**Hand-over after the visit: worm gear motor with brake**

The customer builds inclined conveyors and packaging machines. They need a right-angle worm gear motor that slides onto the machine's shaft and holds the load when power fails. They would take 4,000 a year.

**Drive.** 70 N m at 40 to 50 rpm, from 400 V, 50 Hz, three-phase. The machine may pull sideways with 2,000 N at the end face of the output. Normal running is at half torque or less, and they want 5,000 hours of that before any bearing is changed. Full torque comes in short spells.

**Brake.** It must set by itself when power is lost. It needs three times the torque that the full load puts on it, without counting on friction in the gearing. A fitter must be able to free it by hand, without tools or power, with no more than 120 N. It must set again when let go.

**What it must fit**
- Machine shaft 25 mm, key 8 mm, in a hollow output 92 mm long.
- Machine frames drilled for the common 050 worm box. The foot has 8.5 mm holes on 80 x 70 mm, with the output axis 60 mm above it. The side faces are 43.5 mm from the middle, with a 70 h8 spigot and four M8 threads on 85 mm.
- Between gearbox and motor, the IEC 80 B5 joint, so that a motor can be swapped from stock: flange 200, bolt circle 165, spigot 130, shaft 19 x 40 mm.

**Room and mass.** 500 mm along the motor, 230 mm wide, 280 mm high, handle included. At most 22 kg, as one person fits it.

**Surroundings.** Dusty halls that are hosed down; IP55.

**Price.** They pay about 600 dollars now and won't pay more. That leaves us a factory cost of about 350 dollars.

# The design

**From the belt back to the motor**

70 N m at 45 rpm is 330 W. A single worm stage at this reduction should pass about 71 %, an estimate still to be tested, so the motor must give about 465 W. The next standard size is 550 W. A four-pole motor runs at about 1,370 rpm under load, and 30:1 brings that to 45.7 rpm. The motor gives 550 W / 143 rad/s = 3.8 N m, and the output 3.8 x 30 x 0.71 = 81 N m. I rate it at 80 N m and size the parts for that.

**One thread, 50 mm between the axes**

The output axis is 60 mm above the foot and the motor flange has a radius of 100 mm. With 40 mm between the axes the flange would touch the base. With 50 mm it clears it by 10 mm. A 63 mm distance would also fit, but needs a larger bronze wheel and a heavier case.

The ratio can come from one thread and 30 teeth, or from two threads and 60 teeth. At the same wheel size two threads have the same lead, so they save no power, while the module falls from 2.5 to 1.25 and each tooth is half as thick. I take one thread. It may still creep backward under vibration, so the brake has to hold the load.

The wheel is tin bronze, CuSn12, and its teeth wrap round the worm so that they touch along lines. The worm is 31CrMoV9, nitrided. A carburised worm would need its thread ground after the quench. Nitriding has no quench, so polishing the flanks is enough, and the cost aim decides for it.

**The worm's thrust**

The tooth force is 80 N m / 37.7 mm = 2,120 N, and it pushes along the worm. Deep-groove ball bearings, a 6204 at the tail and a 6006 at the nose, take it into the case and the input flange. For the 6204, rated at 13.5 kN, the equivalent load is 0.56 x 700 + 1.1 x 2,120 = 2,700 N, which gives about 1,500 hours at 80 N m. At 40 N m it is about 7,500 hours. Taper rollers would last longer but cost more and need preload set. The stated duty allows ball bearings.

The motor shaft plugs into a keyed socket in the worm's nose, so there is no coupling.

**Carrying the machine's shaft**

The hollow shaft is C45, 92 mm long, in two 6008 bearings 57 mm apart between centres. With 2,000 N at the end face, the nearer bearing takes 2,000 x 74.5 / 57 = 2,600 N. The tooth forces bring it to about 3.8 kN at most, against a rating of 16.8 kN. The parts are sized for 2,270 N, to leave a margin. At the bearing's shoulder the shaft bends with about 40 N m / 4,900 mm³ = 8 N/mm², or 16 with the twist. Four times that at a notch is still far below the 200 or so that C45 bears in fatigue.

**A brake on the fast shaft**

Three times the full load is 210 N m at the output, but only 7 N m at the motor. With facings of 32 mm mean radius and friction of 0.35, a brake on the output would need 9,400 N of spring. On the motor shaft it needs about 310 N. The brake goes behind the motor, since in front it would break the IEC joint.

Four springs of 12.5 N/mm, shortened by 7.7 mm, give 385 N. Torque is 385 x 0.35 x 2 x 0.032 = 8.6 N m. They press a steel armature against a disc with two facings, and the disc against the rear shield. That shield is grey iron, because it is also a friction face. A 20 W coil pulls the armature back across 0.3 mm. Three threaded sleeves set this gap, guide the armature and allow for lining wear.

**Freeing it by hand**

A bent steel yoke rocks on two pins in the magnet body and draws two M4 bolts, which pull the armature back. The springs then push with about 440 N, 20 mm from the pivot. The knob is 150 mm from it, so the hand pulls 440 x 20 / 150 = 59 N plus friction. The lever swings 5 degrees. About 1 mm of free play in the bolts keeps lining wear from holding the brake open. Small springs push the bolts and lever back.

In open 4.5 mm holes the bolts would let water into the brake, and no ring seals on a thread. So they have plain 4 mm shanks, and each runs greased through an O-ring, 3.8 x 1.9 mm, in a 7 mm bore of the magnet body. The ring has (7 - 4) / 2 = 1.5 mm of room, a squeeze of 21 %. A shank may measure only 3.82 mm and lie to one side. In a 4.5 mm hole that would leave 1.93 mm, more than the ring fills; the 4.2 mm guide hole leaves 1.78 mm. A washer under the return spring keeps the ring in place. The test of the hand release must also show that these springs, about 17 N each, overcome the rings' drag.

**Inside the motor**

The stator has 24 slots and the rotor 22 bars, skewed by one stator slot. The air gap is 0.3 mm, so both end shields centre in the frame's bored 120 mm seat with only 0.04 mm of play.

The aluminium frame is shrunk on the stator with 0.1 mm. When 60 K warmer it gives up about 0.07 mm of that, so a 4 mm pin also keeps the stator from turning. The rear bearing is held by a circlip. The front one slides under a wave washer, which lets the shaft grow.

The cage is cast in A380, like the other aluminium castings. It conducts less well than pure aluminium, so the bars are 15 mm deep and the end rings wide. The price is slip: 130 rpm at full load.

**Aluminium where it can be**

The case, its cover, both flanges, the motor frame and the box lid are die-cast A380. Iron weighs 2.7 times as much, so changing only 2 kg of these castings would add 3.3 kg and break the mass limit. At 4,000 a year the dies pay, and they form fins, bosses and pockets without machining. They ask for draft, even walls and 0.5 mm of stock on the seats. The iron shield is sand-cast with 2 mm of stock.

Shafts, worm and sleeves are turned from bar, and the bearing seats ground. The cores are stamped from 0.5 mm sheet. Armature, disc and yoke start as laser-cut plate. The cowl is deep-drawn, the fan injection-moulded.

Bearings, seals, friction facings, rectifier, terminal board, knob, pins and fasteners are bought.

**Getting the worm past the wheel**

1. The hollow shaft goes into the case with wheel and bearings, and the cover closes it.
2. The worm reaches about 5 mm into the wheel's rim, so it can't slide straight in. The tunnel is about 49 mm across at the worm's 36 mm collar. The bare worm enters 6 mm high, drops into mesh, and then gets its bearings and the input flange.
3. The frame is shrunk on the wound stator. Front shield, then rotor with rear shield, follow.
4. Hub and disc go on the shaft. Magnet, springs, armature and yoke are bolted on as one unit, with sealant under the heads of the three screws, as their split washers don't keep water out. That sealant isn't in the model yet.
5. Brake seal and fan follow, then the terminal box is wired and closed, and cowl, lever and rating plate go on last.
6. The motor slides into the worm and four M10 bolts join the flanges.

**Check against the brief**

- Speed 40 to 50 rpm: met, 45.7 rpm at full load and just below 50 unloaded.
- Torque 70 N m: to be tested. It needs 61 % efficiency, and 71 % is expected.
- 2,000 N at the output: met for shaft and bearings. The case, with its cover and feet, is to be tested.
- 5,000 hours at half torque: met by calculation, about 7,500 hours for the worm's tail bearing and about 7,000 for the nose bearing. The output's last about 31,000 even at full torque, and the motor's carry little but the rotor. The 5,000 hours leave the nose bearing about 400 at full torque, so the customer must still say what those spells add up to. Tooth wear is to be tested.
- Brake with three times the load's torque: 8.6 N m against 7, or 8.4 when wear has opened the gap to 0.5 mm. To be tested, as it rests on the facings' friction. The springs set it without current; how fast, with the rectifier on the motor's terminals, is to be timed.
- Hand release under 120 N: 59 N before friction; to be tested with greased tabs and sealed bolts. Let go, the brake springs set it again.
- Mating sizes: met, drawn to the brief's figures; the foot has open slots in place of round holes.
- Room: met, 448 x 200 x 253 mm with the lever upright, of 500 x 230 x 280.
- Mass: met, 18.9 kg of 22.
- IP55: to be tested. The release bolts, the open way into the brake, are closed by O-rings with 1.5 mm of room, 1.78 at worst, for 1.9 mm of rubber. The tolerances of ring and bore must still be set against that last 0.12 mm.
- Cost: not costed; parts and dies must be priced against the 350 dollars before release. The nitrided worm, the ball bearings, the die castings and the single gear stage serve it.

Weak spots that stay open:

- At continuous full torque the worm's bearings last only about 1,500 hours.
- At 70 N m the mesh turns about 135 W into heat, so the case's temperature needs a test.
- The wheel's wrapped teeth want a hobber that feeds radially. Milling them on five axes would take about two hours a wheel, by estimate, and use up most of the cost aim.
- Water that gets past the release bolts' O-rings would reach the brake. The motor winding lies behind its own seal. Wet facings could let a loaded belt run back, so before any unit ships the brake must keep its torque after a hosing.
- Whether the hot coil still lifts the springs across a worn 0.5 mm gap is to be tested.

design.py (build123d, millimetres) builds the pieces and their assembly, and ends with product, the parts list, where each made piece names the folder of its shop programs. Its other words: bodies: what moves as one, the first standing still; joins: how the copies of a body hold; joints: a tree, each at 0 in the pose drawn; after: joints that move first; stops: copies that meet at the end of a range; couples: gears, screws, belts and cables; followers: pushed along until they touch; springs: their two ends; order: each copy with the way it comes from, and how far; show: about six seconds of the product at work; stands: false if it is held, hung or bolted down; mounted: what a wall, door or bench holds; yearly: how many are made in a year; spec: the ratings, loads, sizes and flows of such a product; harnesses: wires and cables with their ends, holds and runs, cut to length; fills: oil, gas, sand, potting or vacuum in a vessel, not drawn; tolerances: datums, sizes and fits that matter, by piece. Part 1 of 3:

FILE: design.py
"""Worm gear motor: size 050 reducer, 30:1, on a 0.55 kW IEC 80 B5 motor with a spring-applied brake and hand release."""
from functools import cache
from math import acos, atan, cos, degrees, hypot, pi, radians, sin, sqrt, tan

from build123d import *


CUT = Mode.SUBTRACT
LOW = (Align.CENTER, Align.CENTER, Align.MIN)
FLIP, HALF_TURN = Rot(0, 180, 0), Rot(0, 0, 180)
SIDES = (-1, 1)
DIAGONALS = (45, 135, 225, 315)
DRAFT, STOCK, SAND_STOCK = 1.5, 0.5, 2  # castings; their smallest corner radii are left out
K5, WHEEL_FIT, ROTOR_FIT, SHRINK, PLAY = 0.01, 0.06, 0.03, 0.1, 0.04  # on the diameter: bearing journals, wheel, rotor, stator, spigots
LEAD_IN, LEAD_ANGLE = 0.6, 30  # cones that seals, O-rings and press fits enter by
CLEAR = {4: 4.5, 5: 5.5, 6: 6.6, 10: 12}
PITCH = {4: 0.7, 5: 0.8, 6: 1, 8: 1.25}

# Standard parts: bore, outside, width
B6008, B6006, B6204 = (40, 68, 15), (30, 55, 13), (20, 47, 14)  # ISO 15
OUT_SEAL, IN_SEAL, MOTOR_SEAL = (40, 62, 7), (30, 47, 7), (20, 35, 7)  # DIN 3760
CORD, GLAND_DEPTH, GLAND_WIDTH = 2, 1.6, 2.7  # O-rings and their grooves
CLIP_47 = (49.5, 1.75, 4.4, 6.4, 2.5, 7.3)  # DIN 472: groove, thickness, width, lug, hole, gap
CLIP_45, CLIP_17, CLIP_15 = (42.5, 1.75, 4.7, 6.7, 2.5, 6), (16.2, 1, 2.3, 3.8, 1.7, 3.3), (14.3, 1, 2.2, 3.6, 1.7, 3.3)  # DIN 471
WHEEL_KEY, DRIVE_KEY, SMALL_KEY = (8, 7, 20, 4), (6, 6, 28, 3.5), (5, 5, 16, 3)  # DIN 6885: width, height, length, depth in the shaft
KEYWAY = {8: 3.3, 6: 2.8, 5: 2.3}  # DIN 6885: depth in the hub
NUTS = {4: (7, 3.2), 10: (16, 8.4)}  # ISO 4032: across flats, height
LOCK_WASHERS = {4: (4.1, 7.6, 0.9), 5: (5.1, 9.2, 1.2), 10: (10.2, 18.1, 2.2)}  # DIN 127 B
WAVE_H, SHIM = 2.2, 0.5  # shims are chosen at assembly for 0.05 to 0.15 of end play, and drawn without it

# Worm box 050, about its output axis
CENTRES, FOOT, TOP, CASE_X, CASE_Z = 50, 60, 84, 60, 42.5
PAD, PAD_L, PAD_W, PAD_DRAFT, CASE_WALL, WEB = 1.5, 30, 15, 5, 4.5, 4
MOUNT_D, MOUNT_X, MOUNT_Z, MOUNT_LOW, MOUNT_HIGH, NUT_ROOM = 8.5, 40, 35, -40, 64, 17.5
SIDE_FACE, SPIGOT_D, SPIGOT_END, SIDE_PCD, SIDE_TAP = 43.5, 70, 46, 85, 12
OUT_BORE, OUT_ANGLE = 25, 42
ROOM_D, DRUM_D, OUT_BEARING, SIDE_CORE, COVER_CORE = 86, 94, 21, 6.4, 13
OUT_SHOULDER = OUT_BEARING + B6008[2]
COVER_SEAT, COVER_D, COVER_T, COVER_PCD, COVER_TAP, COVER_GLAND = 35, 106, 3, 96, 8.2, -11
SIDE_BOSS_D, SIDE_BOSS_L, SIDE_DRILL, NEST_D, NEST_DEPTH = 13, 6.5, 14, 19, 7  # the cover's bosses under its M8 threads, and their nests in the housing
MOUTH_D, SEAT_R, SEAT_W, SEAT_ARC = 87.4, 49.2, 12, 31  # the housing's bore beside the nests; the cover's seats between its bosses
GROOVE_W, GROOVE_PITCH, SIDE_RIBS, RIB_T, RIB_Z = 6.5, 10, (48, 38, 28), 2, 30
PLUG_X, PLUG_D, PLUG_SEAT, PLUG_SPOT = 23, 16, 79.5, 23
NECK_PCD, NECK_T, NECK_TAP, NECK_GLAND = 70, 5.5, 12, -5
TAIL_BEARING, NOSE_BEARING = -36, 40  # the worm's shoulders
WORM_TAIL = TAIL_BEARING - B6204[2]
TAIL_CLIP = WORM_TAIL - SHIM

# Worm and wheel
MODULE, TEETH, HELIX, FACE, BACKLASH, FLANK = 2.5, 30, 5.8, 24, 0.15, 20
WHEEL_R = MODULE * TEETH / cos(radians(HELIX)) / 2
LEAD = 2 * pi * WHEEL_R / TEETH
WORM_TIP, WORM_ROOT = CENTRES - WHEEL_R + MODULE, CENTRES - WHEEL_R - 1.2 * MODULE
WORM_GAP, WORM_L, WORM_NECK, WORM_NECK_END, WORM_END = 1.8, 40, 18, 32, 77
SOCKET_DEPTH, SOCKET_KEYWAY, SOCKET_RELIEF, WHEEL_SEAT = 42, 39, 26, 46
WHEEL_GROOVE = (FACE / 2, FACE / 2 + CLIP_45[1] + 0.1)
WHEEL_D, THROAT_R, HOB_R = 82, CENTRES - WHEEL_R - MODULE, WORM_TIP + 0.2 * MODULE

# IEC 80 B5
MOTOR_X, FLANGE_D, FLANGE_PCD, REGISTER_D, REGISTER_H, SHAFT_D, SHAFT_L = 80, 200, 165, 130, 3.5, 19, 40
BELL_L, BELL_T, FLANGE_T, NOTCH_W, NOTCH_H, NOTCH_DRAFT = MOTOR_X - CASE_X, 10, 11, 11, 3.5, 4
HEAD_POCKET, BELL_HOLE = 4, 10.5  # close holes give the bolt heads their seat; 35 N m
SOCKET_D, RECESS_D = SHAFT_D + PLAY, REGISTER_D + PLAY  # F7 and G7, for the motor's j6

# Motor frame, from its front face; y is up
FRAME_X, FRAME_L, BARREL_D, STATOR_D, COLLAR_L = 109, 139, 127, 120, 19
FINS, FIN_PITCH, FIN_T, FIN_TIP = 8, 12.5, 2, 70
BANK_W = (FINS - 1) * FIN_PITCH + FIN_T
FOOT_BOSSES, SHORT_FIN = (56, 91), 104
FRONT_SCREWS = [(a * 60, b * 3 * FIN_PITCH) for a in SIDES for b in SIDES]
FRONT_HEAD, FRONT_RELIEF, COLLAR_CORE, REAR_PCD, REAR_HEAD, REAR_BOSS, LIP, LIP_PLAY = 5.5, 6.5, 14, 142, 8, 10, 4, PLAY
SHIELD_L, FRONT_SHOULDER = FRAME_X - MOTOR_X, 9
BOX_Z, BOX_L, BOX_TOP, BOX_WALL, BOX_R = 60.5, 95, 82, 4, 3
BOX_W = BANK_W - 2 * (BOX_TOP - FIN_TIP) * tan(radians(DRAFT))
KNOCKOUTS, KNOCKOUT_ROOT, ENTRY_Y = ((38, 19), (74, 21)), 41.5, 66
LID_H, LID_LEDGE, LID_CORNER, LID_WALL = 26, 8.5, 17, 2.5
LID_LIP, LID_BOSS, GASKET_W, GASKET_PLAY, GASKET_T, GASKET_SET = 1, 9, 3, 0.1, 2, 1.3  # the gasket lies between two lips; the outer lands on the box
LID_SCREWS = [(s * 43.3, -s * 40.2) for s in SIDES]
PLATE_L, PLATE_H, PLATE_T, PLATE_Z, PLATE_HOLES = 92, 32, 0.8, 80, 84
PLATE_SCREWS = [(FIN_PITCH / 2, PLATE_Z + s * PLATE_HOLES / 2) for s in SIDES]

# Inside the terminal box
BOARD_Y, BOARD_H, BOARD_FLOOR, STUD_PITCH, STUD_BASE, STUD_L, LUG_T = 72, 10, 5, 18, 2, 14, 0.8
SHELF_X, SHELF_Y, SHELF_Z, RECTIFIER, BOX_TAP = 32, 64, 66, (32, 14, 18), 8.2
EARTH_Y, EARTH_SPOT = SHELF_Y - STOCK, 10
BOX_SCREWS = [(-STUD_PITCH / 2, BOARD_Y, BOX_Z), (STUD_PITCH / 2, BOARD_Y, BOX_Z), (SHELF_X, SHELF_Y, SHELF_Z), (-SHELF_X, SHELF_Y, SHELF_Z)]
WINDOWS, ENTRY_Z, ENTRY_FACE, ENTRY_D = (23, 99), 37, 48, 20
GROMMET_X, GROMMET_Y, GROMMET_D, GROMMET_BORE = 2 * FIN_PITCH, 72, 6.5, 2.2

# Four-pole cores and winding
CORE_X, CORE_L, STATOR_BORE, AIR_GAP, ROTOR_SEAT, CORE_STOCK = 139, 65, 75, 0.3, 26, 0.3
AMPS = 1.65  # at 550 W and 400 V
SLOTS, SLOT, END_TURNS = 24, [(38.5, -2.8), (49.5, -4.2), (49.5, 4.2), (38.5, 2.8)], (38.2, 53.5, 24)
STATOR_PIN, STATOR_PIN_TIP = (4, 8), 56  # diameter and length; radius
BARS, BAR, SKEW, END_RING = 22, [(21, -0.7), (36.2, -2.7), (36.2, 2.7), (21, 0.7)], 15, (16, 36.6, 9)  # deep bars and wide rings give 1370 rpm in A380

REAR_X, REAR_L, REAR_WALL, LUG_W, GUARD_RIBS = FRAME_X + FRAME_L, 27, 8, 18, (28, 152, 208, 332)
BRAKE_X = REAR_X + REAR_L
DISC_D, LINING_BORE, LINING_T, CARRIER_T = 76, 52, 2, 3
SPLINE_MODULE, SPLINE_TEETH, HUB_L, HUB_X = 1.5, 22, 18, BRAKE_X + 0.5
ARMATURE_X, ARMATURE_D, ARMATURE_T, BRAKE_GAP = BRAKE_X + 2 * LINING_T + CARRIER_T, 106, 5.4, 0.3
MAGNET_X, MAGNET_D, MAGNET_BORE, MAGNET_L = ARMATURE_X + ARMATURE_T + BRAKE_GAP, 110, 40, 30
POCKET, COIL = (26, 39, 25), (27.2, 38.2, 22)  # inner radius, outer radius, length
POTTING_Z, FORMER_T, FORMER_R, FORMER_PLAY = 0.5, 0.9, 0.5, 0.1
FORMER_L = COIL[2] + 2 * FORMER_T
FORMER_Z = POCKET[2] - FORMER_L
BAND_SEAT, BAND_BORE, BAND_T, BAND_L, BAND_STEP, BAND_GROOVE = 108, 107.4, 1.5, 20.5, 6, (4, 3)
BRAKE_R, SLEEVE_ANGLES, SPRING_ANGLES = 46, (30, 150, 270), (60, 120, 240, 300)
SLEEVE_D, SLEEVE_L, SLEEVE_HEX, SLEEVE_HEAD, SLEEVE_TAP, SLEEVE_PLAY, BRAKE_TAP = 10, 24, 12, 3.5, 14, 0.6, 13.5
SPRING_BORE, SPRING_DEPTH, RETURN_BORE, RETURN_DEPTH = 9.5, 18, 7, 9
PULL_HOLE, PULL_GLAND, PULL_RING = 4.2, (7, 13.3), (4, 7, 1.9)  # release bolts: guide hole; gland's diameter and floor; O-ring's bore, outside and width as squeezed
BRAKE_SPRING = dict(wire=1.4, outer=9, active_coils=7, free_length=26, fitted_length=SPRING_DEPTH + BRAKE_GAP)
LEADS_ANGLE, LEADS_Z, LEADS_D = 45, 10, 5

# Hand release; the yoke's heights count from its pivot. At rest the lever leans forward, and the tabs' upper edges lie on the
# magnet body; pulled upright, the tabs stand square to the bolts as the armature lands. Tabs and pivots are greased.
SWING, LEVER_D, LEVER_L, LEVER_ENDS, KNOB_D, KNOB_H = 5, 9, 52, (10.5, 13), 25, 22.5
LEVER_COLLAR, FLATS, FLATS_Z, FLATS_L = (10.5, 2), 7, 6, 6  # for a spanner, just above the cowl
PIVOT_X, PIVOT_Y, PIN_D, PIN_L, PIN_TIP, PIN_PLAY, LEVER_HOLE, WELD_NUT_H = MAGNET_X + 18, -20, 6, 22, 39.5, 0.3, 8.2, 6.5
PIN_SEAT = [(8, 49.4), (PIN_D - 0.2, PIN_TIP - 1), (PIN_D, PIN_TIP - 0.5)]  # spot face, drilled and reamed hole: diameter, floor from the middle
YOKE_T, YOKE_R, YOKE_W, YOKE_HALF, YOKE_TOP, YOKE_CORNER, YOKE_END = 4, 4, 20, 56.5, 84, 20, -10
TAB_LOW, TAB_HIGH, TAB_TIP, TAB_SLOT = 8, 32, 38, (7, 4.8, 19.2)
WASHER_D, WASHER_T = 9, 0.8
TAB_Z = (MAGNET_X + MAGNET_L - PIVOT_X) / cos(radians(SWING)) + TAB_HIGH * tan(radians(SWING))
PULL = (-PIVOT_Y - WASHER_D / 2) * tan(radians(SWING)) - (TAB_Z + YOKE_T) * (1 / cos(radians(SWING)) - 1)
FREE_PLAY = PULL - BRAKE_GAP  # set by the lock nuts
RETURN_SPRING = dict(wire=0.7, outer=6, active_coils=9, free_length=25, fitted_length=FREE_PLAY + ARMATURE_T + BRAKE_GAP + RETURN_DEPTH)

# Fan and cowl
FAN_X, FAN_D, FAN_HUB_D, FAN_HUB_L, FAN_PLAY, FAN_T, BLADES, BLADE_H, FAN_FIT = 342, 120, 24, 20, 0.1, 2.5, 9, 24, 0.15
COWL_X, COWL_T, COWL_FLAT, COWL_DIAGONAL, COWL_L, COWL_SCREW_X = 253, 1, 71.5, 81.5, 135, 267
COWL_BACK = [(90, 82), (70.5, 96), (70.5, 114), (56, 124), (52, COWL_L)]  # radius, height
COWL_SLOT, GRILLE_HOLE, GRILLE_PITCH = (56.5, 43, 11), 7, 9.5
GRILLE = [(i * GRILLE_PITCH, j * GRILLE_PITCH) for i in range(-4, 5) for j in range(-4, 5) if hypot(i, j) < 4.5]
LUG_R = COWL_DIAGONAL - COWL_T


def polar(radius, angle):
    return radius * cos(radians(angle)), radius * sin(radians(angle))


def bolt_circle(diameter, angles=DIAGONALS):
    return [polar(diameter / 2, a) for a in angles]


def lean(depth, angle=DRAFT):
    return depth * tan(radians(angle))


def stepped(start, *lands, edge=0.5, eased=()):
    """Outline (radius, height) of a shaft from its lands (diameter, end), with both ends chamfered and a lead-in at each eased shoulder."""
    points = []
    for diameter, end in lands:
        points += [(diameter / 2, start), (diameter / 2, end)]
        start = end
    for z in eased:
        k = [height for _, height in points].index(z)
        way = 1 if points[k + 1] > points[k] else -1
        (low, _), (high, _) = sorted(points[k:k + 2])
        foot = max(low, high - LEAD_IN)
        points[k:k + 2] = sorted({(low, z), (foot, z), (high, z + way * lean(high - foot, 90 - LEAD_ANGLE))})[::way]
    (r0, z0), (r1, z1) = points[0], points[-1]
    return [(r0 - edge, z0), (r0, z0 + edge), *points[1:-1], (r1, z1 - edge), (r1 - edge, z1)]


def solid(outline):
    return [(0, outline[0][1]), *outline, (0, outline[-1][1])]


def turned(points, mode=Mode.ADD, plane=Plane.XZ):
    """Revolves a half section (radius, height) about the plane's upright axis."""
    with BuildSketch(plane) as section:
        Polygon(*points, align=None)
    revolve(section.sketch, Axis(plane.origin, plane.y_dir), mode=mode)


def ring(bore, outside, z0, z1, mode=Mode.ADD, plane=Plane.XZ):
    turned([(bore / 2, z0), (outside / 2, z0), (outside / 2, z1), (bore / 2, z1)], mode, plane)


def lead_in(bore, z, way, plane=Plane.XZ):
    """Eases the mouth of a bore that runs from z upward (1) or downward (-1)."""
    turned(solid([(bore / 2 + LEAD_IN, z), (bore / 2 - LEAD_IN, z + way * lean(2 * LEAD_IN, 90 - LEAD_ANGLE))]), CUT, plane)


def drill(places, along, diameter, depth):
    with Locations(*[Plane(p, z_dir=along) for p in places]):
        Cylinder(diameter / 2, depth, align=LOW, mode=CUT)


def tap(places, along, size, depth, pitch=None, drilled=None):
    """Blind threads, as a rule drilled two pitches deeper."""
    pitch = pitch or PITCH[size]
    drill(places, along, size, depth)
    drill(places, along, size - pitch, drilled or depth + 2 * pitch)


def cored(places, along, diameter, depth, draft=2):
    """Tapered holes that the die leaves."""
    with Locations(*[Plane(p, z_dir=along) for p in places]):
        Cone(diameter / 2, diameter / 2 - lean(depth, draft), depth, align=LOW, mode=CUT)


def level(points, z):
    return [(*p, z) for p in points]


def keyway(bore, width, z0, z1):
    with Locations((0, 0, z0)):
        Box(bore / 2 + KEYWAY[width], width, z1 - z0, align=(Align.MIN, Align.CENTER, Align.MIN), mode=CUT)


def key_seat(diameter, z, key):
    """The floor of a shaft's keyway, which faces +x."""
    return Plane((diameter / 2 - key[3], 0, z), x_dir=(0, 0, 1), z_dir=(1, 0, 0)).location


def sectors(inner, outer, angles, corner=2):
    """Rounded trapezoids between two (radius, half width), one at each angle."""
    with BuildSketch(mode=Mode.PRIVATE) as pattern:
        with Locations(*[Rot(0, 0, a) for a in angles]):
            Polygon((inner[0], -inner[1]), (outer[0], -outer[1]), outer, inner, align=None)
        fillet(pattern.vertices(), corner)
    return pattern.sketch


def octagon(half_x, half_y, corner):
    quarter = [(half_x, half_y - corner), (half_x - corner, half_y)]
    half = quarter + [(-x, y) for x, y in quarter[::-1]]
    return half + [(-x, -y) for x, y in half]


def flanks(module, teeth, backlash, helix=0, tip=1, root=1.25):
    """Involute flanks in turn round a gear with a gap on +x: three points of each, and one on the root circle."""
    pitch_r = module * teeth / cos(radians(helix)) / 2
    pressure = atan(tan(radians(FLANK)) / cos(radians(helix)))
    base_r, root_r, tip_r = pitch_r * cos(pressure), pitch_r - root * module, pitch_r + tip * module

    def half_gap(radius):
        roll = acos(min(1, base_r / radius))
        return degrees(pi / 2 / teeth + backlash / 2 / pitch_r + tan(roll) - roll - tan(pressure) + pressure)

    radii = (root_r, max(base_r, root_r + 0.1), pitch_r, tip_r)
    return [[polar(r, 360 * k / teeth + s * half_gap(r)) for r in radii[::s]] for k in range(teeth) for s in SIDES]


def gear_face(sides):
    with BuildSketch(mode=Mode.PRIVATE) as face:
        with BuildLine():
            for down, up, following in zip(sides[::2], sides[1::2], sides[2::2] + sides[:1]):
                ThreePointArc(*down[:3])
                Polyline(*down[2:], *up[:2])
                ThreePointArc(*up[1:])
                RadiusArc(up[-1], following[0], -hypot(*up[-1]))
        make_face()
    return face.face()


# ---------------------------------------------------------------- Reducer

WORM_PLANE = Plane((0, CENTRES, 0), x_dir=(0, 0, 1), z_dir=(0, 1, 0))
COVER_SCREWS = bolt_circle(COVER_PCD, [22.5 + 45 * k for k in range(8)])
HOLLOW_BOSSES = [(x, y) for x, y in COVER_SCREWS if y < CENTRES / 2]
NECK_SCREWS = [(CASE_X, CENTRES + y, z) for y, z in bolt_circle(NECK_PCD)]
TOP_HOLES = [(a * MOUNT_X, TOP, b * MOUNT_Z) for a in SIDES for b in SIDES]
TAIL_HOLES = [(-CASE_X, MOUNT_HIGH, s * MOUNT_Z) for s in SIDES]
NOSE_HOLES = [(CASE_X, MOUNT_LOW, s * MOUNT_Z) for s in SIDES]
# Cored rooms for wheel and worm
WHEEL_ROOM = solid([(30.2, -SPIGOT_END - STOCK), (30.5, STOCK - OUT_SHOULDER), (33.2, STOCK - OUT_SHOULDER), (33.6, -OUT_BEARING),
                    (40, -OUT_BEARING), (41.6, 2 - OUT_BEARING), (42.6, COVER_SEAT + STOCK)])
WORM_ROOM = solid([(23.8, TAIL_BEARING + 1), (24.8, NOSE_BEARING - 0.5), (26.7, NOSE_BEARING - 0.5), (27.2, CASE_X + STOCK)])
TAIL_ROOM = solid([(23.2, -CASE_X - STOCK), (22.7, TAIL_BEARING + 1)])


@cache
def housing_casting():
    half, high, middle = CASE_X - PAD, FOOT + TOP - 2 * PAD, (TOP - FOOT) / 2
    inside = half - CASE_WALL
    roof = Plane((0, TOP - PAD, 0), x_dir=(1, 0, 0), z_dir=(0, -1, 0))
    with BuildPart() as case:
        with BuildSketch():  # one half of the square frame, with its corner pads
            with Locations((0, middle)):
                Rectangle(2 * half, high)
        extrude(amount=CASE_Z)
        for (x, y), length in ((half, 0), FOOT + TOP), ((0, high / 2), 2 * CASE_X):
            with BuildSketch(*[Plane((s * x, middle + s * y, CASE_Z), x_dir=(0, 0, 1), z_dir=(s * x, s * y, 0)) for s in SIDES]):
                with GridLocations(0, length, 1, 2):
                    Rectangle(2 * PAD_W, 2 * PAD_L)
            extrude(amount=PAD + STOCK, taper=PAD_DRAFT)
        with Locations((0, middle)):
            Box(2 * (CASE_X + STOCK), FOOT + TOP + 2 * STOCK, CASE_Z, align=LOW, mode=Mode.INTERSECT)
        with BuildSketch(Plane.XY.offset(CASE_Z)):
            with Locations((0, middle)):
                RectangleRounded(2 * inside, high - 2 * CASE_WALL, 3)
        extrude(amount=WEB / 2 - CASE_Z, taper=1, mode=CUT)
        with BuildSketch(Plane.XY.offset(RIB_Z)):  # ribs beside the drum
            with Locations(*[(-38, y) for y in SIDE_RIBS], *[(38, y) for y in SIDE_RIBS[:2]]):
                Rectangle(36, RIB_T)
        extrude(amount=-RIB_Z, taper=-1)
        with BuildPart():  # bosses for the flange screws, scooped out for the nut and washer under the top hole
            with BuildSketch(Plane.XY.offset(RIB_Z)):
                with Locations(*[(48, y) for _, y, z in NECK_SCREWS if z > 0]):
                    Rectangle(16, 11)
            extrude(amount=-RIB_Z, taper=-1)
            drill(TOP_HOLES[-1:], (0, -1, 0), NUT_ROOM, 20)
        with BuildSketch(Plane.XY.offset(RIB_Z + 3)):  # rib along the worm's tunnel
            with Locations((4, CENTRES + 13)):
                Rectangle(57, RIB_T)
        extrude(amount=-10, taper=-DRAFT)
        with Locations((0, TOP - 16, 0)):
            Box(2 * inside + 2, 24, 26.5, align=LOW)
        mirror(about=Plane.XY)
        with BuildSketch(roof):  # grooves between the top fins, and a pocket at each end
            with GridLocations(0, GROOVE_PITCH, 1, 5):
                RectangleRounded(80, GROOVE_W, 2)
            with Locations((-48.5, 0)):
                RectangleRounded(11, 46, 2)
            with Locations((48.5, 0)):
                RectangleRounded(11, 36, 2)
        extrude(amount=22, taper=DRAFT, mode=CUT)
        with BuildSketch(roof):
            with Locations((PLUG_X, 0)):
                Circle(PLUG_SPOT / 2 + 2.5)
        extrude(amount=10, taper=-DRAFT)
        with BuildSketch(roof.offset(-PAD - STOCK)):  # small pockets in the top pads
            with GridLocations(105, 2 * MOUNT_Z, 2, 2):
                RectangleRounded(7, 8, 2)
        extrude(amount=3, taper=5, mode=CUT)
        turned(solid([(28, -CASE_X - STOCK), (28, -28), (29, -27), (29, 33), (32, 36), (32, half - 1)]), plane=WORM_PLANE)
        with BuildSketch(Plane.YZ.offset(half - 1)):  # seat of the input flange
            with Locations((CENTRES, 0)):
                RectangleRounded(64, 64, 6)
        extrude(amount=1 + PAD + STOCK, taper=PAD_DRAFT)
        with BuildSketch(Plane.XY.offset(COVER_SEAT + STOCK)):
            with Locations(*COVER_SCREWS):
                Circle(5)
        extrude(amount=-COVER_SEAT, taper=-1)
        face, end = -SIDE_FACE - STOCK, -SPIGOT_END - STOCK
        turned(solid([(SPIGOT_D / 2 + STOCK, end), (SPIGOT_D / 2 + 0.7, face), (39, face), (39.5, -25), (DRUM_D / 2 - 2, -25),
                      (DRUM_D / 2, -23), (DRUM_D / 2 + 0.7, 0), (DRUM_D / 2, COVER_SEAT + STOCK)]))
        with BuildSketch(Plane.XY.offset(face)):  # the far side repeats the cover's mounting face
            with Locations(*bolt_circle(SIDE_PCD)):
                Circle(7.5)
        extrude(amount=SIDE_FACE, taper=-1)
        cored(level(bolt_circle(SIDE_PCD), COVER_SEAT + STOCK), (0, 0, -1), NEST_D, NEST_DEPTH + STOCK, 4)
        turned(WHEEL_ROOM, CUT)
        turned(WORM_ROOM, CUT, WORM_PLANE)
        turned(TAIL_ROOM, CUT, WORM_PLANE)
        cored(level(bolt_circle(SIDE_PCD), face), (0, 0, 1), SIDE_CORE, 20)
        cored(level(COVER_SCREWS, COVER_SEAT + STOCK), (0, 0, -1), 3.8, 9)
        cored(level(HOLLOW_BOSSES, -RIB_Z), (0, 0, 1), 6.2, 50, 1)
        cored([(x + STOCK, y, z) for x, y, z in NECK_SCREWS], (-1, 0, 0), 4.7, 14)
        cored([(PLUG_X, TOP - PAD, 0)], (0, -1, 0), PLUG_D - 2.5, 6)
        cored([(PLUG_X, TOP - PAD, 0)], (0, -1, 0), PLUG_SPOT - 2 * STOCK, TOP - PAD - PLUG_SEAT - STOCK, 5)
    return case.part


def make_housing():
    with BuildPart() as housing:
        add(housing_casting())
        with Locations((0, (TOP - FOOT) / 2)):
            Box(2 * CASE_X, FOOT + TOP, 2 * SPIGOT_END, mode=Mode.INTERSECT)
        ring(0, COVER_D + 1, COVER_SEAT, COVER_SEAT + 1, CUT)
        ring(SPIGOT_D, COVER_D, -SPIGOT_END, -SIDE_FACE, CUT)
        ring(0, ROOM_D, OUT_BEARING - 1, COVER_SEAT, CUT)
        ring(0, MOUTH_D, COVER_SEAT - NEST_DEPTH, COVER_SEAT, CUT)
        ring(0, B6008[1], -OUT_SHOULDER, 0, CUT)
        ring(0, OUT_SEAL[1], -SPIGOT_END, 0, CUT)
        ring(0, B6006[1], NOSE_BEARING - 1, CASE_X, CUT, WORM_PLANE)
        ring(0, B6204[1], -CASE_X, 0, CUT, WORM_PLANE)
        ring(0, CLIP_47[0], TAIL_CLIP - CLIP_47[1] - 0.1, TAIL_CLIP, CUT, WORM_PLANE)
        lead_in(ROOM_D, COVER_SEAT - NEST_DEPTH, -1)
        lead_in(OUT_SEAL[1], -SPIGOT_END, 1)
        lead_in(B6006[1], CASE_X, -1, WORM_PLANE)
        lead_in(B6204[1], -CASE_X, 1, WORM_PLANE)
        tap(level(COVER_SCREWS, COVER_SEAT), (0, 0, -1), 5, COVER_TAP)
        tap(level(bolt_circle(SIDE_PCD), -SIDE_FACE), (0, 0, 1), 8, SIDE_TAP)
        tap(NECK_SCREWS, (-1, 0, 0), 6, NECK_TAP)
        drill([(PLUG_X, TOP, 0)], (0, -1, 0), PLUG_SPOT, TOP - PLUG_SEAT)
        drill([(PLUG_X, TOP, 0)], (0, -1, 0), PLUG_D, 15)
        for holes, along in (TOP_HOLES, (0, -1, 0)), (TAIL_HOLES, (1, 0, 0)), (NOSE_HOLES, (-1, 0, 0)):
            drill(holes, along, MOUNT_D, 7)
        feet = [Plane((s * MOUNT_X, -FOOT, 0), x_dir=(0, 0, 1), z_dir=(0, 1, 0)) for s in SIDES]
        with BuildSketch(*feet, Plane((-CASE_X, MOUNT_LOW, 0), x_dir=(0, 0, 1), z_dir=(1, 0, 0))):  # open bolt slots
            with GridLocations(2 * MOUNT_Z + 10, 0, 2, 1):
                SlotCenterToCenter(10, MOUNT_D)
        extrude(amount=7, mode=CUT)
    return housing.part


COVER_FACE, COVER_END, COVER_LIP, COVER_SHOULDER = (z - COVER_SEAT for z in (SIDE_FACE, SPIGOT_END, OUT_BEARING, OUT_SHOULDER + SHIM))
COVER_SPIGOT = [(ROOM_D / 2 - 0.6, COVER_LIP), ((ROOM_D - PLAY) / 2, COVER_LIP + 1.5), ((ROOM_D - PLAY) / 2, -SIDE_BOSS_L), (COVER_D / 2 + 1, -SIDE_BOSS_L)]


def cover_casting():
    lip, end, shoulder = COVER_LIP - STOCK, COVER_END + STOCK, COVER_SHOULDER - STOCK
    top = Plane.XY.offset(COVER_FACE + STOCK)
    with BuildPart() as cover:
        turned([(33.6, lip), (36.4, lip), (36.6, lip + 4), (40, lip + 4), (40.2, lip), (43.3, lip), (43.7, -STOCK), (COVER_D / 2, -STOCK),
                (COVER_D / 2 - 0.1, COVER_T), (42, COVER_T), (41.5, top.origin.Z), (35.7, top.origin.Z), (35.5, end), (30.6, end), (30.2, shoulder), (33.2, shoulder)])
        extrude(top * sectors((37, 15), (50.5, 8), DIAGONALS), amount=-6.5, taper=-3)
        extrude(top * sectors((37, 11.5), (51, 4.5), range(0, 360, 90)), amount=-6.5, taper=-3)
        extrude(top * sectors((37.5, 9), (48.5, 3), range(0, 360, 90), 1), amount=-5.5, taper=5, mode=CUT)
        with BuildSketch(Plane.XY.offset(-SIDE_BOSS_L - STOCK)):
            with Locations(*bolt_circle(SIDE_PCD)):
                Circle(SIDE_BOSS_D / 2)
        extrude(amount=SIDE_BOSS_L + STOCK, taper=-2)
        with BuildSketch(Plane.XY.offset(lip + 4)):  # pockets round the bearing seat
            with PolarLocations(0, 4):
                SlotArc(Edge.make_circle(38.3, start_angle=-32, end_angle=32), 3.2)
        extrude(amount=12, taper=2, mode=CUT)
        cored(level(bolt_circle(SIDE_PCD), top.origin.Z), (0, 0, -1), SIDE_CORE, COVER_CORE)
    return cover.part


def make_cover():
    with BuildPart() as cover:
        add(cover_casting())
        turned(solid([*COVER_SPIGOT, (COVER_D / 2 + 1, COVER_FACE), (SPIGOT_D / 2, COVER_FACE), (SPIGOT_D / 2, COVER_END)]), Mode.INTERSECT)
        with BuildSketch():
            with PolarLocations(0, 4):
                SlotArc(Edge.make_circle(SEAT_R, start_angle=-SEAT_ARC, end_angle=SEAT_ARC), SEAT_W)
        extrude(amount=-SIDE_BOSS_L, mode=CUT)
        lead_in(OUT_SEAL[1], COVER_END, -1)
        ring(0, B6008[1], COVER_LIP, COVER_SHOULDER, CUT)
        ring(0, OUT_SEAL[1], COVER_LIP, COVER_END, CUT)
        ring(ROOM_D - 2 * GLAND_DEPTH, COVER_D, COVER_GLAND, COVER_GLAND + GLAND_WIDTH, CUT)
        drill(level(COVER_SCREWS, 0), (0, 0, 1), CLEAR[5], COVER_T)
        tap(level(bolt_circle(SIDE_PCD), COVER_FACE), (0, 0, -1), 8, SIDE_TAP, drilled=SIDE_DRILL)
    return cover.part


BELL_LIP, BELL_RECESS = NOSE_BEARING + B6006[2] - CASE_X, BELL_L - REGISTER_H - 1
BELL_SPIGOT = [(B6006[1] / 2 - 0.5, BELL_LIP), ((B6006[1] - PLAY) / 2, BELL_LIP + 1), ((B6006[1] - PLAY) / 2, 0), (46, 0)]


def input_flange_casting():
    lip, face, back, rim = BELL_LIP - STOCK, BELL_L + STOCK, BELL_L - BELL_T, FLANGE_D / 2
    with BuildPart() as flange:
        turned([(22.7, lip), (27.9, lip), (28.2, -STOCK), (43, -STOCK), (64, back), (rim - 1.3, back), (rim - 0.3, back + 1), (rim, face),
                (64.6, face), (64.3, BELL_RECESS + STOCK), (62, BELL_RECESS + STOCK), (42, NECK_T), (23.2, NECK_T)])
        with BuildSketch(Pos(0, 0, face) * FLIP) as pockets:  # between ribs and bolt bosses
            Circle(rim - 3.5)
            Circle(REGISTER_D / 2 + 3, mode=CUT)
            with PolarLocations(FLANGE_PCD / 2, 12, DIAGONALS[0]):
                Rectangle(40, 3.5, mode=CUT)
            with Locations(*bolt_circle(FLANGE_PCD)):
                Circle(11.5, mode=CUT)
            fillet(pockets.vertices(), 1)
        extrude(amount=5.5, taper=4, mode=CUT)
        with BuildSketch(Plane.XY.offset(face)):  # notches to pry the motor off
            with GridLocations(FLANGE_D - 4, 0, 2, 1):
                Rectangle(12, NOTCH_W)
        extrude(amount=-NOTCH_H - STOCK, taper=NOTCH_DRAFT, mode=CUT)
        with BuildSketch(Plane.XY.offset(back + HEAD_POCKET)):  # pockets that hold the bolt heads
            with Locations(*bolt_circle(FLANGE_PCD)):
                RegularPolygon(NUTS[10][0] / 2 + 0.2, 6, major_radius=False)
        extrude(amount=-HEAD_POCKET, taper=-4, mode=CUT)
        cored(level(bolt_circle(FLANGE_PCD), back), (0, 0, 1), BELL_HOLE - 0.2, face - back, 3)
    return flange.part


def make_input_flange():
    with BuildPart() as flange:
        add(input_flange_casting())
        turned(solid([*BELL_SPIGOT, (FLANGE_D, 0), (FLANGE_D, BELL_L)]), Mode.INTERSECT)
        ring(0, IN_SEAL[1], BELL_LIP, BELL_L, CUT)
        lead_in(IN_SEAL[1], NECK_T, -1)
        ring(0, RECESS_D, BELL_RECESS, BELL_L, CUT)  # IEC 80 B5 input
        ring(B6006[1] - 2 * GLAND_DEPTH, NECK_PCD, NECK_GLAND, NECK_GLAND + GLAND_WIDTH, CUT)
        drill(level(bolt_circle(NECK_PCD), 0), (0, 0, 1), CLEAR[6], NECK_T)
        drill(level(bolt_circle(FLANGE_PCD), 0), (0, 0, 1), BELL_HOLE, BELL_L)
    return flange.part


def worm_outline():
    neck, end = WORM_NECK / 2, WORM_L / 2
    tail = stepped(WORM_TAIL, (B6204[0] + K5, TAIL_BEARING), (26, -WORM_NECK_END))
    nose = stepped(WORM_NECK_END, (36, NOSE_BEARING), (B6006[0] + K5, WORM_END), edge=1)
    return [*tail, (neck, 3.5 - WORM_NECK_END), (neck, -end), (WORM_TIP, 6 - end), (WORM_TIP, end - 6), (neck, end), (neck, WORM_NECK_END - 3), *nose]


def make_worm():
    start, over = -3.25 * LEAD, WORM_TIP + 0.5
    wide = WORM_GAP / 2 + lean(over - WORM_ROOT, FLANK)
    with BuildPart() as groove:
        with BuildLine():
            Helix(LEAD, LEAD, WORM_ROOT)
        with BuildSketch(Plane.XZ):
            Polygon((WORM_ROOT, -WORM_GAP / 2), (over, -wide), (over, wide), (WORM_ROOT, WORM_GAP / 2), align=None)
        sweep(is_frenet=True)
    with BuildPart() as worm:
        turned(solid(worm_outline()), plane=Plane.YZ)
        for k in range(6):
            add(Pos(0, 0, start + k * LEAD) * groove.part, mode=CUT)
        ring(0, SOCKET_D, WORM_END - SOCKET_DEPTH, WORM_END, CUT)  # socket for the IEC 80 shaft
        ring(0, SOCKET_RELIEF, WORM_END - SOCKET_DEPTH, WORM_END - SOCKET_KEYWAY, CUT)  # the slotting tool runs out here
        lead_in(SOCKET_D, WORM_END, -1)
        keyway(SOCKET_D, DRIVE_KEY[0], WORM_END - SOCKET_KEYWAY, WORM_END)
    return worm.part


WHEEL_OUTLINE = stepped(-FACE / 2, (WHEEL_D, FACE / 2), edge=1.5)


def wheel_flank(z, side):
    """One side of a tooth gap at height z, from the root outward: as far as the worm's thread and its backlash sweep as both turn."""
    root = CENTRES - sqrt(HOB_R ** 2 - z ** 2)

    def swept(radius, share):
        angle = share * acos(root / radius)
        depth = CENTRES - radius * cos(angle)
        half_thread = (LEAD - WORM_GAP + BACKLASH) / 2 - lean(hypot(depth, z) - WORM_ROOT, FLANK)
        return degrees(angle + (half_thread + side * LEAD * atan(z / depth) / (2 * pi) - radius * sin(angle)) / WHEEL_R)

    radii = [root + (WHEEL_D / 2 + 0.3 - root) * (k / 6) ** 2 for k in range(7)]
    return level([polar(r, side * max(swept(r, k / 40) for k in range(-40, 41))) for r in radii], z)


def make_wheel():
    """Throated: the teeth wrap the worm and bear on it along lines."""
    sections = []
    for z in range(-FACE // 2, FACE // 2 + 1, 2):
        first, second = (wheel_flank(z, s) for s in SIDES)
        with BuildLine() as section:
            for flank in first, second:
                add(Edge.make_spline(flank, parameters=list(range(len(flank)))))
            RadiusArc(first[0], second[0], -hypot(*first[0][:2]))
            Line(first[-1], second[-1])
        sections.append(section.wire())
    with BuildPart() as wheel:
        turned(solid(WHEEL_OUTLINE))
        Torus(CENTRES, THROAT_R, mode=CUT)
        with PolarLocations(0, TEETH):
            add(Solid.make_loft(sections), mode=CUT)
        Hole(WHEEL_SEAT / 2)
        lead_in(WHEEL_SEAT, -FACE / 2, 1)
        keyway(WHEEL_SEAT, WHEEL_KEY[0], -FACE, FACE)
    return wheel.part


def hollow_shaft_outline():
    journal = B6008[0] + K5
    return stepped(-SPIGOT_END, (journal, -OUT_BEARING), (45, -17), (51, -FACE / 2), (WHEEL_SEAT + WHEEL_FIT, FACE / 2), (45, OUT_BEARING), (journal, SPIGOT_END),
                   edge=1, eased=[FACE / 2])


def make_hollow_shaft():
    with BuildPart() as shaft:
        turned(solid(hollow_shaft_outline()))
        ring(CLIP_45[0], WHEEL_D, *WHEEL_GROOVE, CUT)  # a circlip keeps the wheel on its collar
        Hole(OUT_BORE / 2)  # worm box 050: 25 H8, keyed
        for s in SIDES:
            lead_in(OUT_BORE, s * SPIGOT_END, -s)
        keyway(OUT_BORE, 8, -SPIGOT_END, SPIGOT_END)
        add(HALF_TURN * key_seat(WHEEL_SEAT, 0, WHEEL_KEY) * make_key(WHEEL_KEY), mode=CUT)
    return shaft.part


# ---------------------------------------------------------------- Motor

def plan(y, z=0):
    """A level plane in the frame that looks down; its axes are the frame's x and z."""
    return Plane((0, y, z), x_dir=(1, 0, 0), z_dir=(0, -1, 0))


def fin_bank(collar):
    """Parallel fins that point to +y; with a collar, the grooves stop short of the front face."""
    root = 40
    foot = BANK_W / 2 + lean(FIN_TIP - root)
    front = (-STOCK, -STOCK) if collar else (COLLAR_L - 2, COLLAR_L)
    with BuildPart() as bank:
        with BuildSketch(Plane.YZ) as side:
            Polygon((root, front[0]), (FIN_TIP, front[1]), (FIN_TIP, FRAME_L - 1.5), (root, FRAME_L - 0.5), align=None)
            fillet(side.vertices().group_by(Axis.X)[-1].sort_by(Axis.Y)[-1], 7)
        extrude(amount=foot, both=True)
        with BuildSketch():
            Polygon((-foot, root), (foot, root), (BANK_W / 2, FIN_TIP), (-BANK_W / 2, FIN_TIP), align=None)
        extrude(amount=FRAME_L, both=True, mode=Mode.INTERSECT)
        with BuildSketch(plan(FIN_TIP, COLLAR_L if collar else 0)):
            with GridLocations(FIN_PITCH, 0, FINS - 1, 1):
                Rectangle(FIN_PITCH - FIN_T, FRAME_L + 5, align=(Align.CENTER, Align.MIN))
        extrude(amount=FIN_TIP - root + 1, taper=DRAFT, mode=CUT)
    return bank.part


FRAME_CORES = [solid([(STATOR_D / 2 - 0.25, z), (STATOR_D / 2 - 1, FRAME_L / 2)]) for z in (-STOCK, FRAME_L + STOCK)]
LID_TAPS = [(x, BOX_TOP, BOX_Z + z) for z, x in LID_SCREWS]


@cache
def frame_casting():
    with BuildPart() as frame:
        with PolarLocations(0, 2, 90):
            add(fin_bank(True))
        with BuildSketch(plan(-40)):  # the lowest side fins are shorter
            Polygon((FIN_TIP + 1, SHORT_FIN), (FIN_TIP + 1, FRAME_L), (46, FRAME_L), (46, SHORT_FIN + 9), align=None)
            mirror(about=Plane.YZ)
        extrude(amount=8, mode=CUT)
        with PolarLocations(0, 2):
            add(fin_bank(False))
        with BuildPart() as bosses:
            with BuildSketch(Plane.YZ.offset(FIN_TIP - 2)):  # for screwed-on feet
                with Locations(*[(41, z) for z in FOOT_BOSSES]):
                    Rectangle(19, 7.5)
            extrude(amount=-24, taper=-DRAFT)
            fillet(bosses.edges().group_by(Axis.X)[-1].filter_by(Axis.Y), 3.5)
            with BuildSketch(Plane.YZ.offset(56)):  # for the brake shield's screws
                with Locations((50, FRAME_L - REAR_BOSS)):
                    Rectangle(12, REAR_BOSS + 1, align=(Align.CENTER, Align.MIN))
            extrude(amount=-13, taper=-DRAFT)
            fillet(bosses.edges().filter_by(Axis.Z).sort_by_distance((56, 56, FRAME_L))[0], 5.5)
            mirror(about=Plane.XZ)
            mirror(about=Plane.YZ)
        with BuildSketch(Plane.YZ.offset(-FIN_TIP)):  # bosses for the rating plate
            with Locations(*PLATE_SCREWS):
                Circle(3)
        extrude(amount=9, taper=-DRAFT)
        with BuildSketch(plan(BOX_TOP, BOX_Z)):
            RectangleRounded(BOX_W, BOX_L, BOX_R)
        extrude(amount=BOX_TOP - 44, taper=-DRAFT)
        with BuildSketch(plan(BOX_TOP, BOX_Z)) as room:
            Rectangle(BOX_W - 2 * BOX_WALL, BOX_L - 2 * BOX_WALL)
            with Locations(*[(x, z) for z, x in LID_SCREWS]):
                Rectangle(LID_BOSS, LID_BOSS, mode=CUT)
            fillet(room.vertices(), 2)
        extrude(amount=BOX_TOP - 46, taper=1, mode=CUT)
        for x, y, z in BOX_SCREWS:
            with BuildSketch(plan(y, z)):
                with Locations((x, 0)):
                    SlotOverall(24, 8, rotation=90)
            extrude(amount=15, taper=-DRAFT)
        ring(0, BARREL_D, -STOCK, FRAME_L + STOCK)
        split(bisect_by=Plane.XY.offset(FRAME_L + STOCK), keep=Keep.BOTTOM)
        for core in FRAME_CORES:
            turned(core, CUT)
        with BuildSketch(Plane.XY.offset(-STOCK)):  # the collar is hollow
            Rectangle(2 * FIN_TIP - 5, 65)
            Circle(BARREL_D / 2 - 0.3, mode=CUT)
        extrude(amount=COLLAR_CORE, taper=2, mode=CUT)
        cored(level(FRONT_SCREWS + [(a * 52.5, b * 40) for a in SIDES for b in SIDES], -STOCK), (0, 0, 1), 4, COLLAR_CORE)
        cored(level(bolt_circle(REAR_PCD), FRAME_L + STOCK), (0, 0, -1), 3.8, REAR_BOSS - 2)
        with BuildSketch(*[plan(BARREL_D / 2 + 1, z) for z in WINDOWS]):  # for the winding's leads
            RectangleRounded(42, 8, 3)
        extrude(amount=10, taper=3, mode=CUT)
        for z, diameter in KNOCKOUTS:  # a ring groove leaves a thin web round each
            r, root = diameter / 2, Plane((-KNOCKOUT_ROOT, ENTRY_Y, z), x_dir=(0, 1, 0), z_dir=(0, 0, 1))
            turned([(r - 0.9, 0), (r, 0), (r + 0.3, BOX_WALL), (r - 1.2, BOX_WALL)], CUT, root)
        with BuildSketch(Plane.YZ.offset(ENTRY_FACE)):  # boss for the gland
            with Locations((ENTRY_Y, ENTRY_Z)):
                Circle(14)
        extrude(amount=-5, taper=-5)
    return frame.part


def make_frame():
    with BuildPart() as frame:
        add(frame_casting())
        ring(STATOR_D, 2 * STATOR_D, 0, FRAME_L, Mode.INTERSECT)
        lead_in(STATOR_D, FRAME_L, -1)
        drill([(-SHELF_X, EARTH_Y, SHELF_Z)], (0, 1, 0), EARTH_SPOT, 1)  # bare seat of the earth terminal
        drill(level(FRONT_SCREWS, 0), (0, 0, 1), 5, COLLAR_L + 2)
        drill(level(FRONT_SCREWS, 0), (0, 0, 1), CLEAR[5], FRONT_RELIEF)
        drill(level(bolt_circle(REAR_PCD), FRAME_L), (0, 0, -1), 5, REAR_BOSS + 2)
        tap(LID_TAPS + BOX_SCREWS, (0, -1, 0), 4, BOX_TAP)
        drill([(ENTRY_FACE, ENTRY_Y, ENTRY_Z)], (-1, 0, 0), ENTRY_D, 9)  # M20 x 1.5
        drill([(GROMMET_X, GROMMET_Y, BOX_Z + BOX_L / 2 + 1)], (0, 0, -1), GROMMET_D, 6)
        drill([(-FIN_TIP, y, z) for y, z in PLATE_SCREWS], (1, 0, 0), 1.75, 7)
        drill([(0, STATOR_PIN_TIP, BOX_Z)], (0, 1, 0), *STATOR_PIN)
    return frame.part


SHIELD_MOUTH, SHIELD_HUB = 0.5, FRONT_SHOULDER + 17
SHIELD_NOSE = [(REGISTER_D / 2 - 0.5, -REGISTER_H), (REGISTER_D / 2, 0.5 - REGISTER_H), (REGISTER_D / 2, 0), (FLANGE_D / 2 + 1, 0)]
SHIELD_LIP = [(STATOR_D / 2 - 0.5, LIP), ((STATOR_D - LIP_PLAY) / 2, LIP - 0.5), ((STATOR_D - LIP_PLAY) / 2, 0)]


def flange_shield_casting():
    nose, seat, lip, hub, rim = -REGISTER_H - STOCK, SHIELD_L + STOCK, SHIELD_L + LIP + STOCK, SHIELD_HUB, FLANGE_D / 2
    with BuildPart() as shield:
        turned([(16.7, SHIELD_MOUTH), (22, SHIELD_MOUTH), (22.5, 5), (26, 5), (28, 7), (28.3, 11), (30, 13), (59, 13), (61, 11), (61.8, nose), (65.4, nose), (65.6, -STOCK),
                (rim, -STOCK), (rim - 0.3, FLANGE_T - 1), (rim - 1.3, FLANGE_T), (66, FLANGE_T), (64, FLANGE_T + 2), (BARREL_D / 2, seat),
                (60.6, seat), (60.4, lip), (57.9, lip), (57.3, 19), (55.5, 17), (30, 17), (28.3, 19),
                (28, hub), (23.2, hub), (22.7, FRONT_SHOULDER + STOCK), (17.1, FRONT_SHOULDER + STOCK)])
        with BuildSketch(Plane.XY.offset(seat)):
            for x, y in FRONT_SCREWS:
                SlotCenterPoint((0.95 * x, 0.95 * y), (x, y), 6)
            with Locations(*FRONT_SCREWS):
                Circle(5)
        extrude(amount=FLANGE_T - seat - 1, taper=-DRAFT)
        extrude(Plane.XY.offset(-STOCK) * sectors((67, 3.2), (93.5, 5.4), range(0, 360, 10)), amount=7, taper=4, mode=CUT)  # pockets
        with BuildSketch(Plane.XY.offset(-STOCK)):
            with Locations(*bolt_circle(FLANGE_PCD)):
                Circle(9.5)
            with Locations(*FRONT_SCREWS):
                Circle(7.5)
        extrude(amount=7, taper=-4)
        cored(level(bolt_circle(FLANGE_PCD), -STOCK), (0, 0, 1), 11.5, FLANGE_T - 2, 3)
        cored(level(FRONT_SCREWS, -STOCK), (0, 0, 1), 10.2, FRONT_HEAD + STOCK, 4)
        cored(level(FRONT_SCREWS, seat), (0, 0, -1), 5, 19)
    return shield.part


def make_flange_shield():
    with BuildPart() as shield:
        add(flange_shield_casting())
        turned(solid([*SHIELD_NOSE, (FLANGE_D / 2 + 1, SHIELD_L), *[(r, SHIELD_L + z) for r, z in SHIELD_LIP[::-1]]]), Mode.INTERSECT)  # IEC 80 B5 motor
        ring(0, B6204[1], FRONT_SHOULDER, SHIELD_L, CUT)
        Hole(MOTOR_SEAL[1] / 2)
        lead_in(MOTOR_SEAL[1], SHIELD_MOUTH, 1)
        drill(level(bolt_circle(FLANGE_PCD), 0), (0, 0, 1), CLEAR[10], FLANGE_T)
        drill(level(FRONT_SCREWS, 0), (0, 0, 1), CLEAR[5], SHIELD_L)
    return shield.part


def brake_shield_casting():
    lip, seat, floor, face = -LIP - SAND_STOCK, -SAND_STOCK, REAR_L - REAR_WALL, REAR_L + SAND_STOCK
    with BuildPart() as shield:
        turned([(14.5, face), (15.2, floor - SAND_STOCK), (20.8, floor - SAND_STOCK), (21.6, 0), (30, 0), (30.6, floor - 3), (33.5, floor), (51.5, floor),
                (54.5, floor - 3), (55.5, lip), (62, lip), (BARREL_D / 2 - 0.5, seat), (BARREL_D / 2 + 0.5, face)])
        extrude(Plane.XY.offset(seat) * sectors((58, LUG_W / 2 + 2), (LUG_R + SAND_STOCK, LUG_W / 2), DIAGONALS), amount=face - seat, taper=-DRAFT)
        extrude(Plane.XY.offset(8) * sectors((39, 6), (58, 7), SLEEVE_ANGLES, 4), amount=floor - 7, taper=-DRAFT)  # bosses in which the brake's screws end blind
        extrude(Plane.XY.offset(seat) * sectors((58, 3), (75, 2.5), GUARD_RIBS, 1.5), amount=face - seat, taper=-DRAFT)  # keep fingers out of the cowl
    return shield.part


REAR_OUTLINE = [*[(r, -z) for r, z in SHIELD_LIP], (LUG_R, 0), (LUG_R, REAR_L)]
REAR_CLIP = REAR_L - REAR_WALL - B6204[2]


def make_brake_shield():
    with BuildPart() as shield:
        add(brake_shield_casting())
        turned(solid(REAR_OUTLINE), Mode.INTERSECT)
        ring(0, B6204[1], 0, REAR_L - REAR_WALL, CUT)
        ring(0, CLIP_47[0], REAR_CLIP - CLIP_47[1] - 0.1, REAR_CLIP, CUT)  # this bearing locates the rotor
        Hole(MOTOR_SEAL[1] / 2)
        lead_in(MOTOR_SEAL[1], REAR_L, -1)
        with Locations(*level(bolt_circle(REAR_PCD), REAR_L)):
            CounterBoreHole(CLEAR[5] / 2, 4.5, REAR_L - REAR_HEAD)
        tap(level(SLEEVES, REAR_L), (0, 0, -1), 5, BRAKE_TAP)
        ring(BAND_SEAT, BAND_SEAT + 2 * BAND_GROOVE[0], REAR_L - BAND_GROOVE[1], REAR_L, CUT)
        for a in DIAGONALS:
            drill([(*polar(LUG_R, a), COWL_SCREW_X - REAR_X)], (*polar(-1, a), 0), 5, 9)
    return shield.part


def stator_stack(grind=0):
    with BuildPart() as core:
        with BuildSketch():
            Circle((STATOR_D + SHRINK + grind) / 2)
            Circle(STATOR_BORE / 2, mode=CUT)
            with PolarLocations(0, SLOTS):
                Polygon(*SLOT, align=None, mode=CUT)
            with PolarLocations(STATOR_BORE / 2, SLOTS):
                Rectangle(4, 2.5, mode=CUT)
        extrude(amount=CORE_L)
    return core.part


def make_stator_core():
    with BuildPart() as core:
        add(stator_stack())
        drill([(0, STATOR_PIN_TIP, BOX_X - CORE_X)], (0, 1, 0), *STATOR_PIN)  # drilled with the frame once it is shrunk in
    return core.part


def make_winding():
    inner, outer, length = END_TURNS
    with BuildPart() as winding:
        with BuildSketch(Plane.XZ) as ends:
            with Locations(((inner + outer) / 2, CORE_L / 2)), GridLocations(0, CORE_L + length + 1, 1, 2):
                Rectangle(outer - inner, length - 1)
            fillet(ends.vertices().group_by(Axis.Y)[0] + ends.vertices().group_by(Axis.Y)[-1], 7)
        revolve(axis=Axis.Z)
        with BuildSketch(Plane.XY.offset(-1)):
            with PolarLocations(0, SLOTS):
                Polygon(*SLOT, align=None)  # each bundle with its slot liner
        extrude(amount=CORE_L + 2)
    return winding.part


@cache
def rotor_bars():
    bar = Solid.extrude_linear_with_rotation(Face(Wire.make_polygon(BAR)), (0, 0, 0), (0, 0, CORE_L), SKEW)
    return [Rot(0, 0, 360 * k / BARS) * bar for k in range(BARS)]


def make_rotor_core(grind=0):
    with BuildPart() as core:
        ring(ROTOR_SEAT - grind, STATOR_BORE - 2 * AIR_GAP + grind, 0, CORE_L)
        add(rotor_bars(), mode=CUT)
    return core.part


END_RINGS = [[(END_RING[0], z), (END_RING[1], z), (END_RING[1] - 0.6, z + s * END_RING[2]), (END_RING[0] + 0.6, z + s * END_RING[2])] for z, s in ((0, -1), (CORE_L, 1))]

def make_rotor_cage():
    with BuildPart() as cage:
        for section in END_RINGS:
            turned(section)
        add(rotor_bars())
    return cage.part


# Stations on the motor shaft, from the flange's seat
FRONT_BEARING, REAR_BEARING = FRONT_SHOULDER + WAVE_H, BRAKE_X - REAR_WALL - B6204[2] - MOTOR_X
CORE_Z, HUB_Z, FAN_Z, HUB_BORE, FAN_BORE = CORE_X - MOTOR_X, HUB_X - MOTOR_X, FAN_X - MOTOR_X, 17, 15
SHAFT_KEYS = [(SHAFT_D, -SHAFT_L / 2, DRIVE_KEY), (HUB_BORE, HUB_Z + HUB_L / 2, SMALL_KEY), (FAN_BORE, FAN_Z + FAN_HUB_L / 2, SMALL_KEY)]
SHAFT_CLIPS = [(HUB_Z + HUB_L, CLIP_17), (FAN_Z + FAN_HUB_L + FAN_PLAY, CLIP_15)]


def motor_shaft_outline():
    journal = B6204[0] + K5
    return stepped(-SHAFT_L, (SHAFT_D, 0), (journal, FRONT_BEARING + B6204[2]), (25, CORE_Z), (ROTOR_SEAT + ROTOR_FIT, CORE_Z + CORE_L),
                   (28, REAR_BEARING), (journal, HUB_Z), (HUB_BORE - PLAY, FAN_Z), (FAN_BORE, FAN_Z + FAN_HUB_L + 4), eased=[0, CORE_Z, HUB_Z, FAN_Z])


def make_motor_shaft():
    with BuildPart() as shaft:
        turned(solid(motor_shaft_outline()))
        for z, (groove, thickness, *_) in SHAFT_CLIPS:
            ring(groove, ROTOR_SEAT, z, z + thickness + 0.1, CUT)
        for diameter, z, key in SHAFT_KEYS:
            add(key_seat(diameter, z, key) * make_key(key), mode=CUT)
    return shaft.part


def lid_opening(inset):
    return octagon(BOX_L / 2 - inset, BOX_W / 2 - inset, LID_BOSS + 1)


GASKET_GROOVE = GASKET_W + 2 * GASKET_PLAY
LID_ROOM = lid_opening(2 * LID_LIP + GASKET_GROOVE)
GASKET_OPENING = lid_opening(LID_LIP + GASKET_PLAY + GASKET_W)
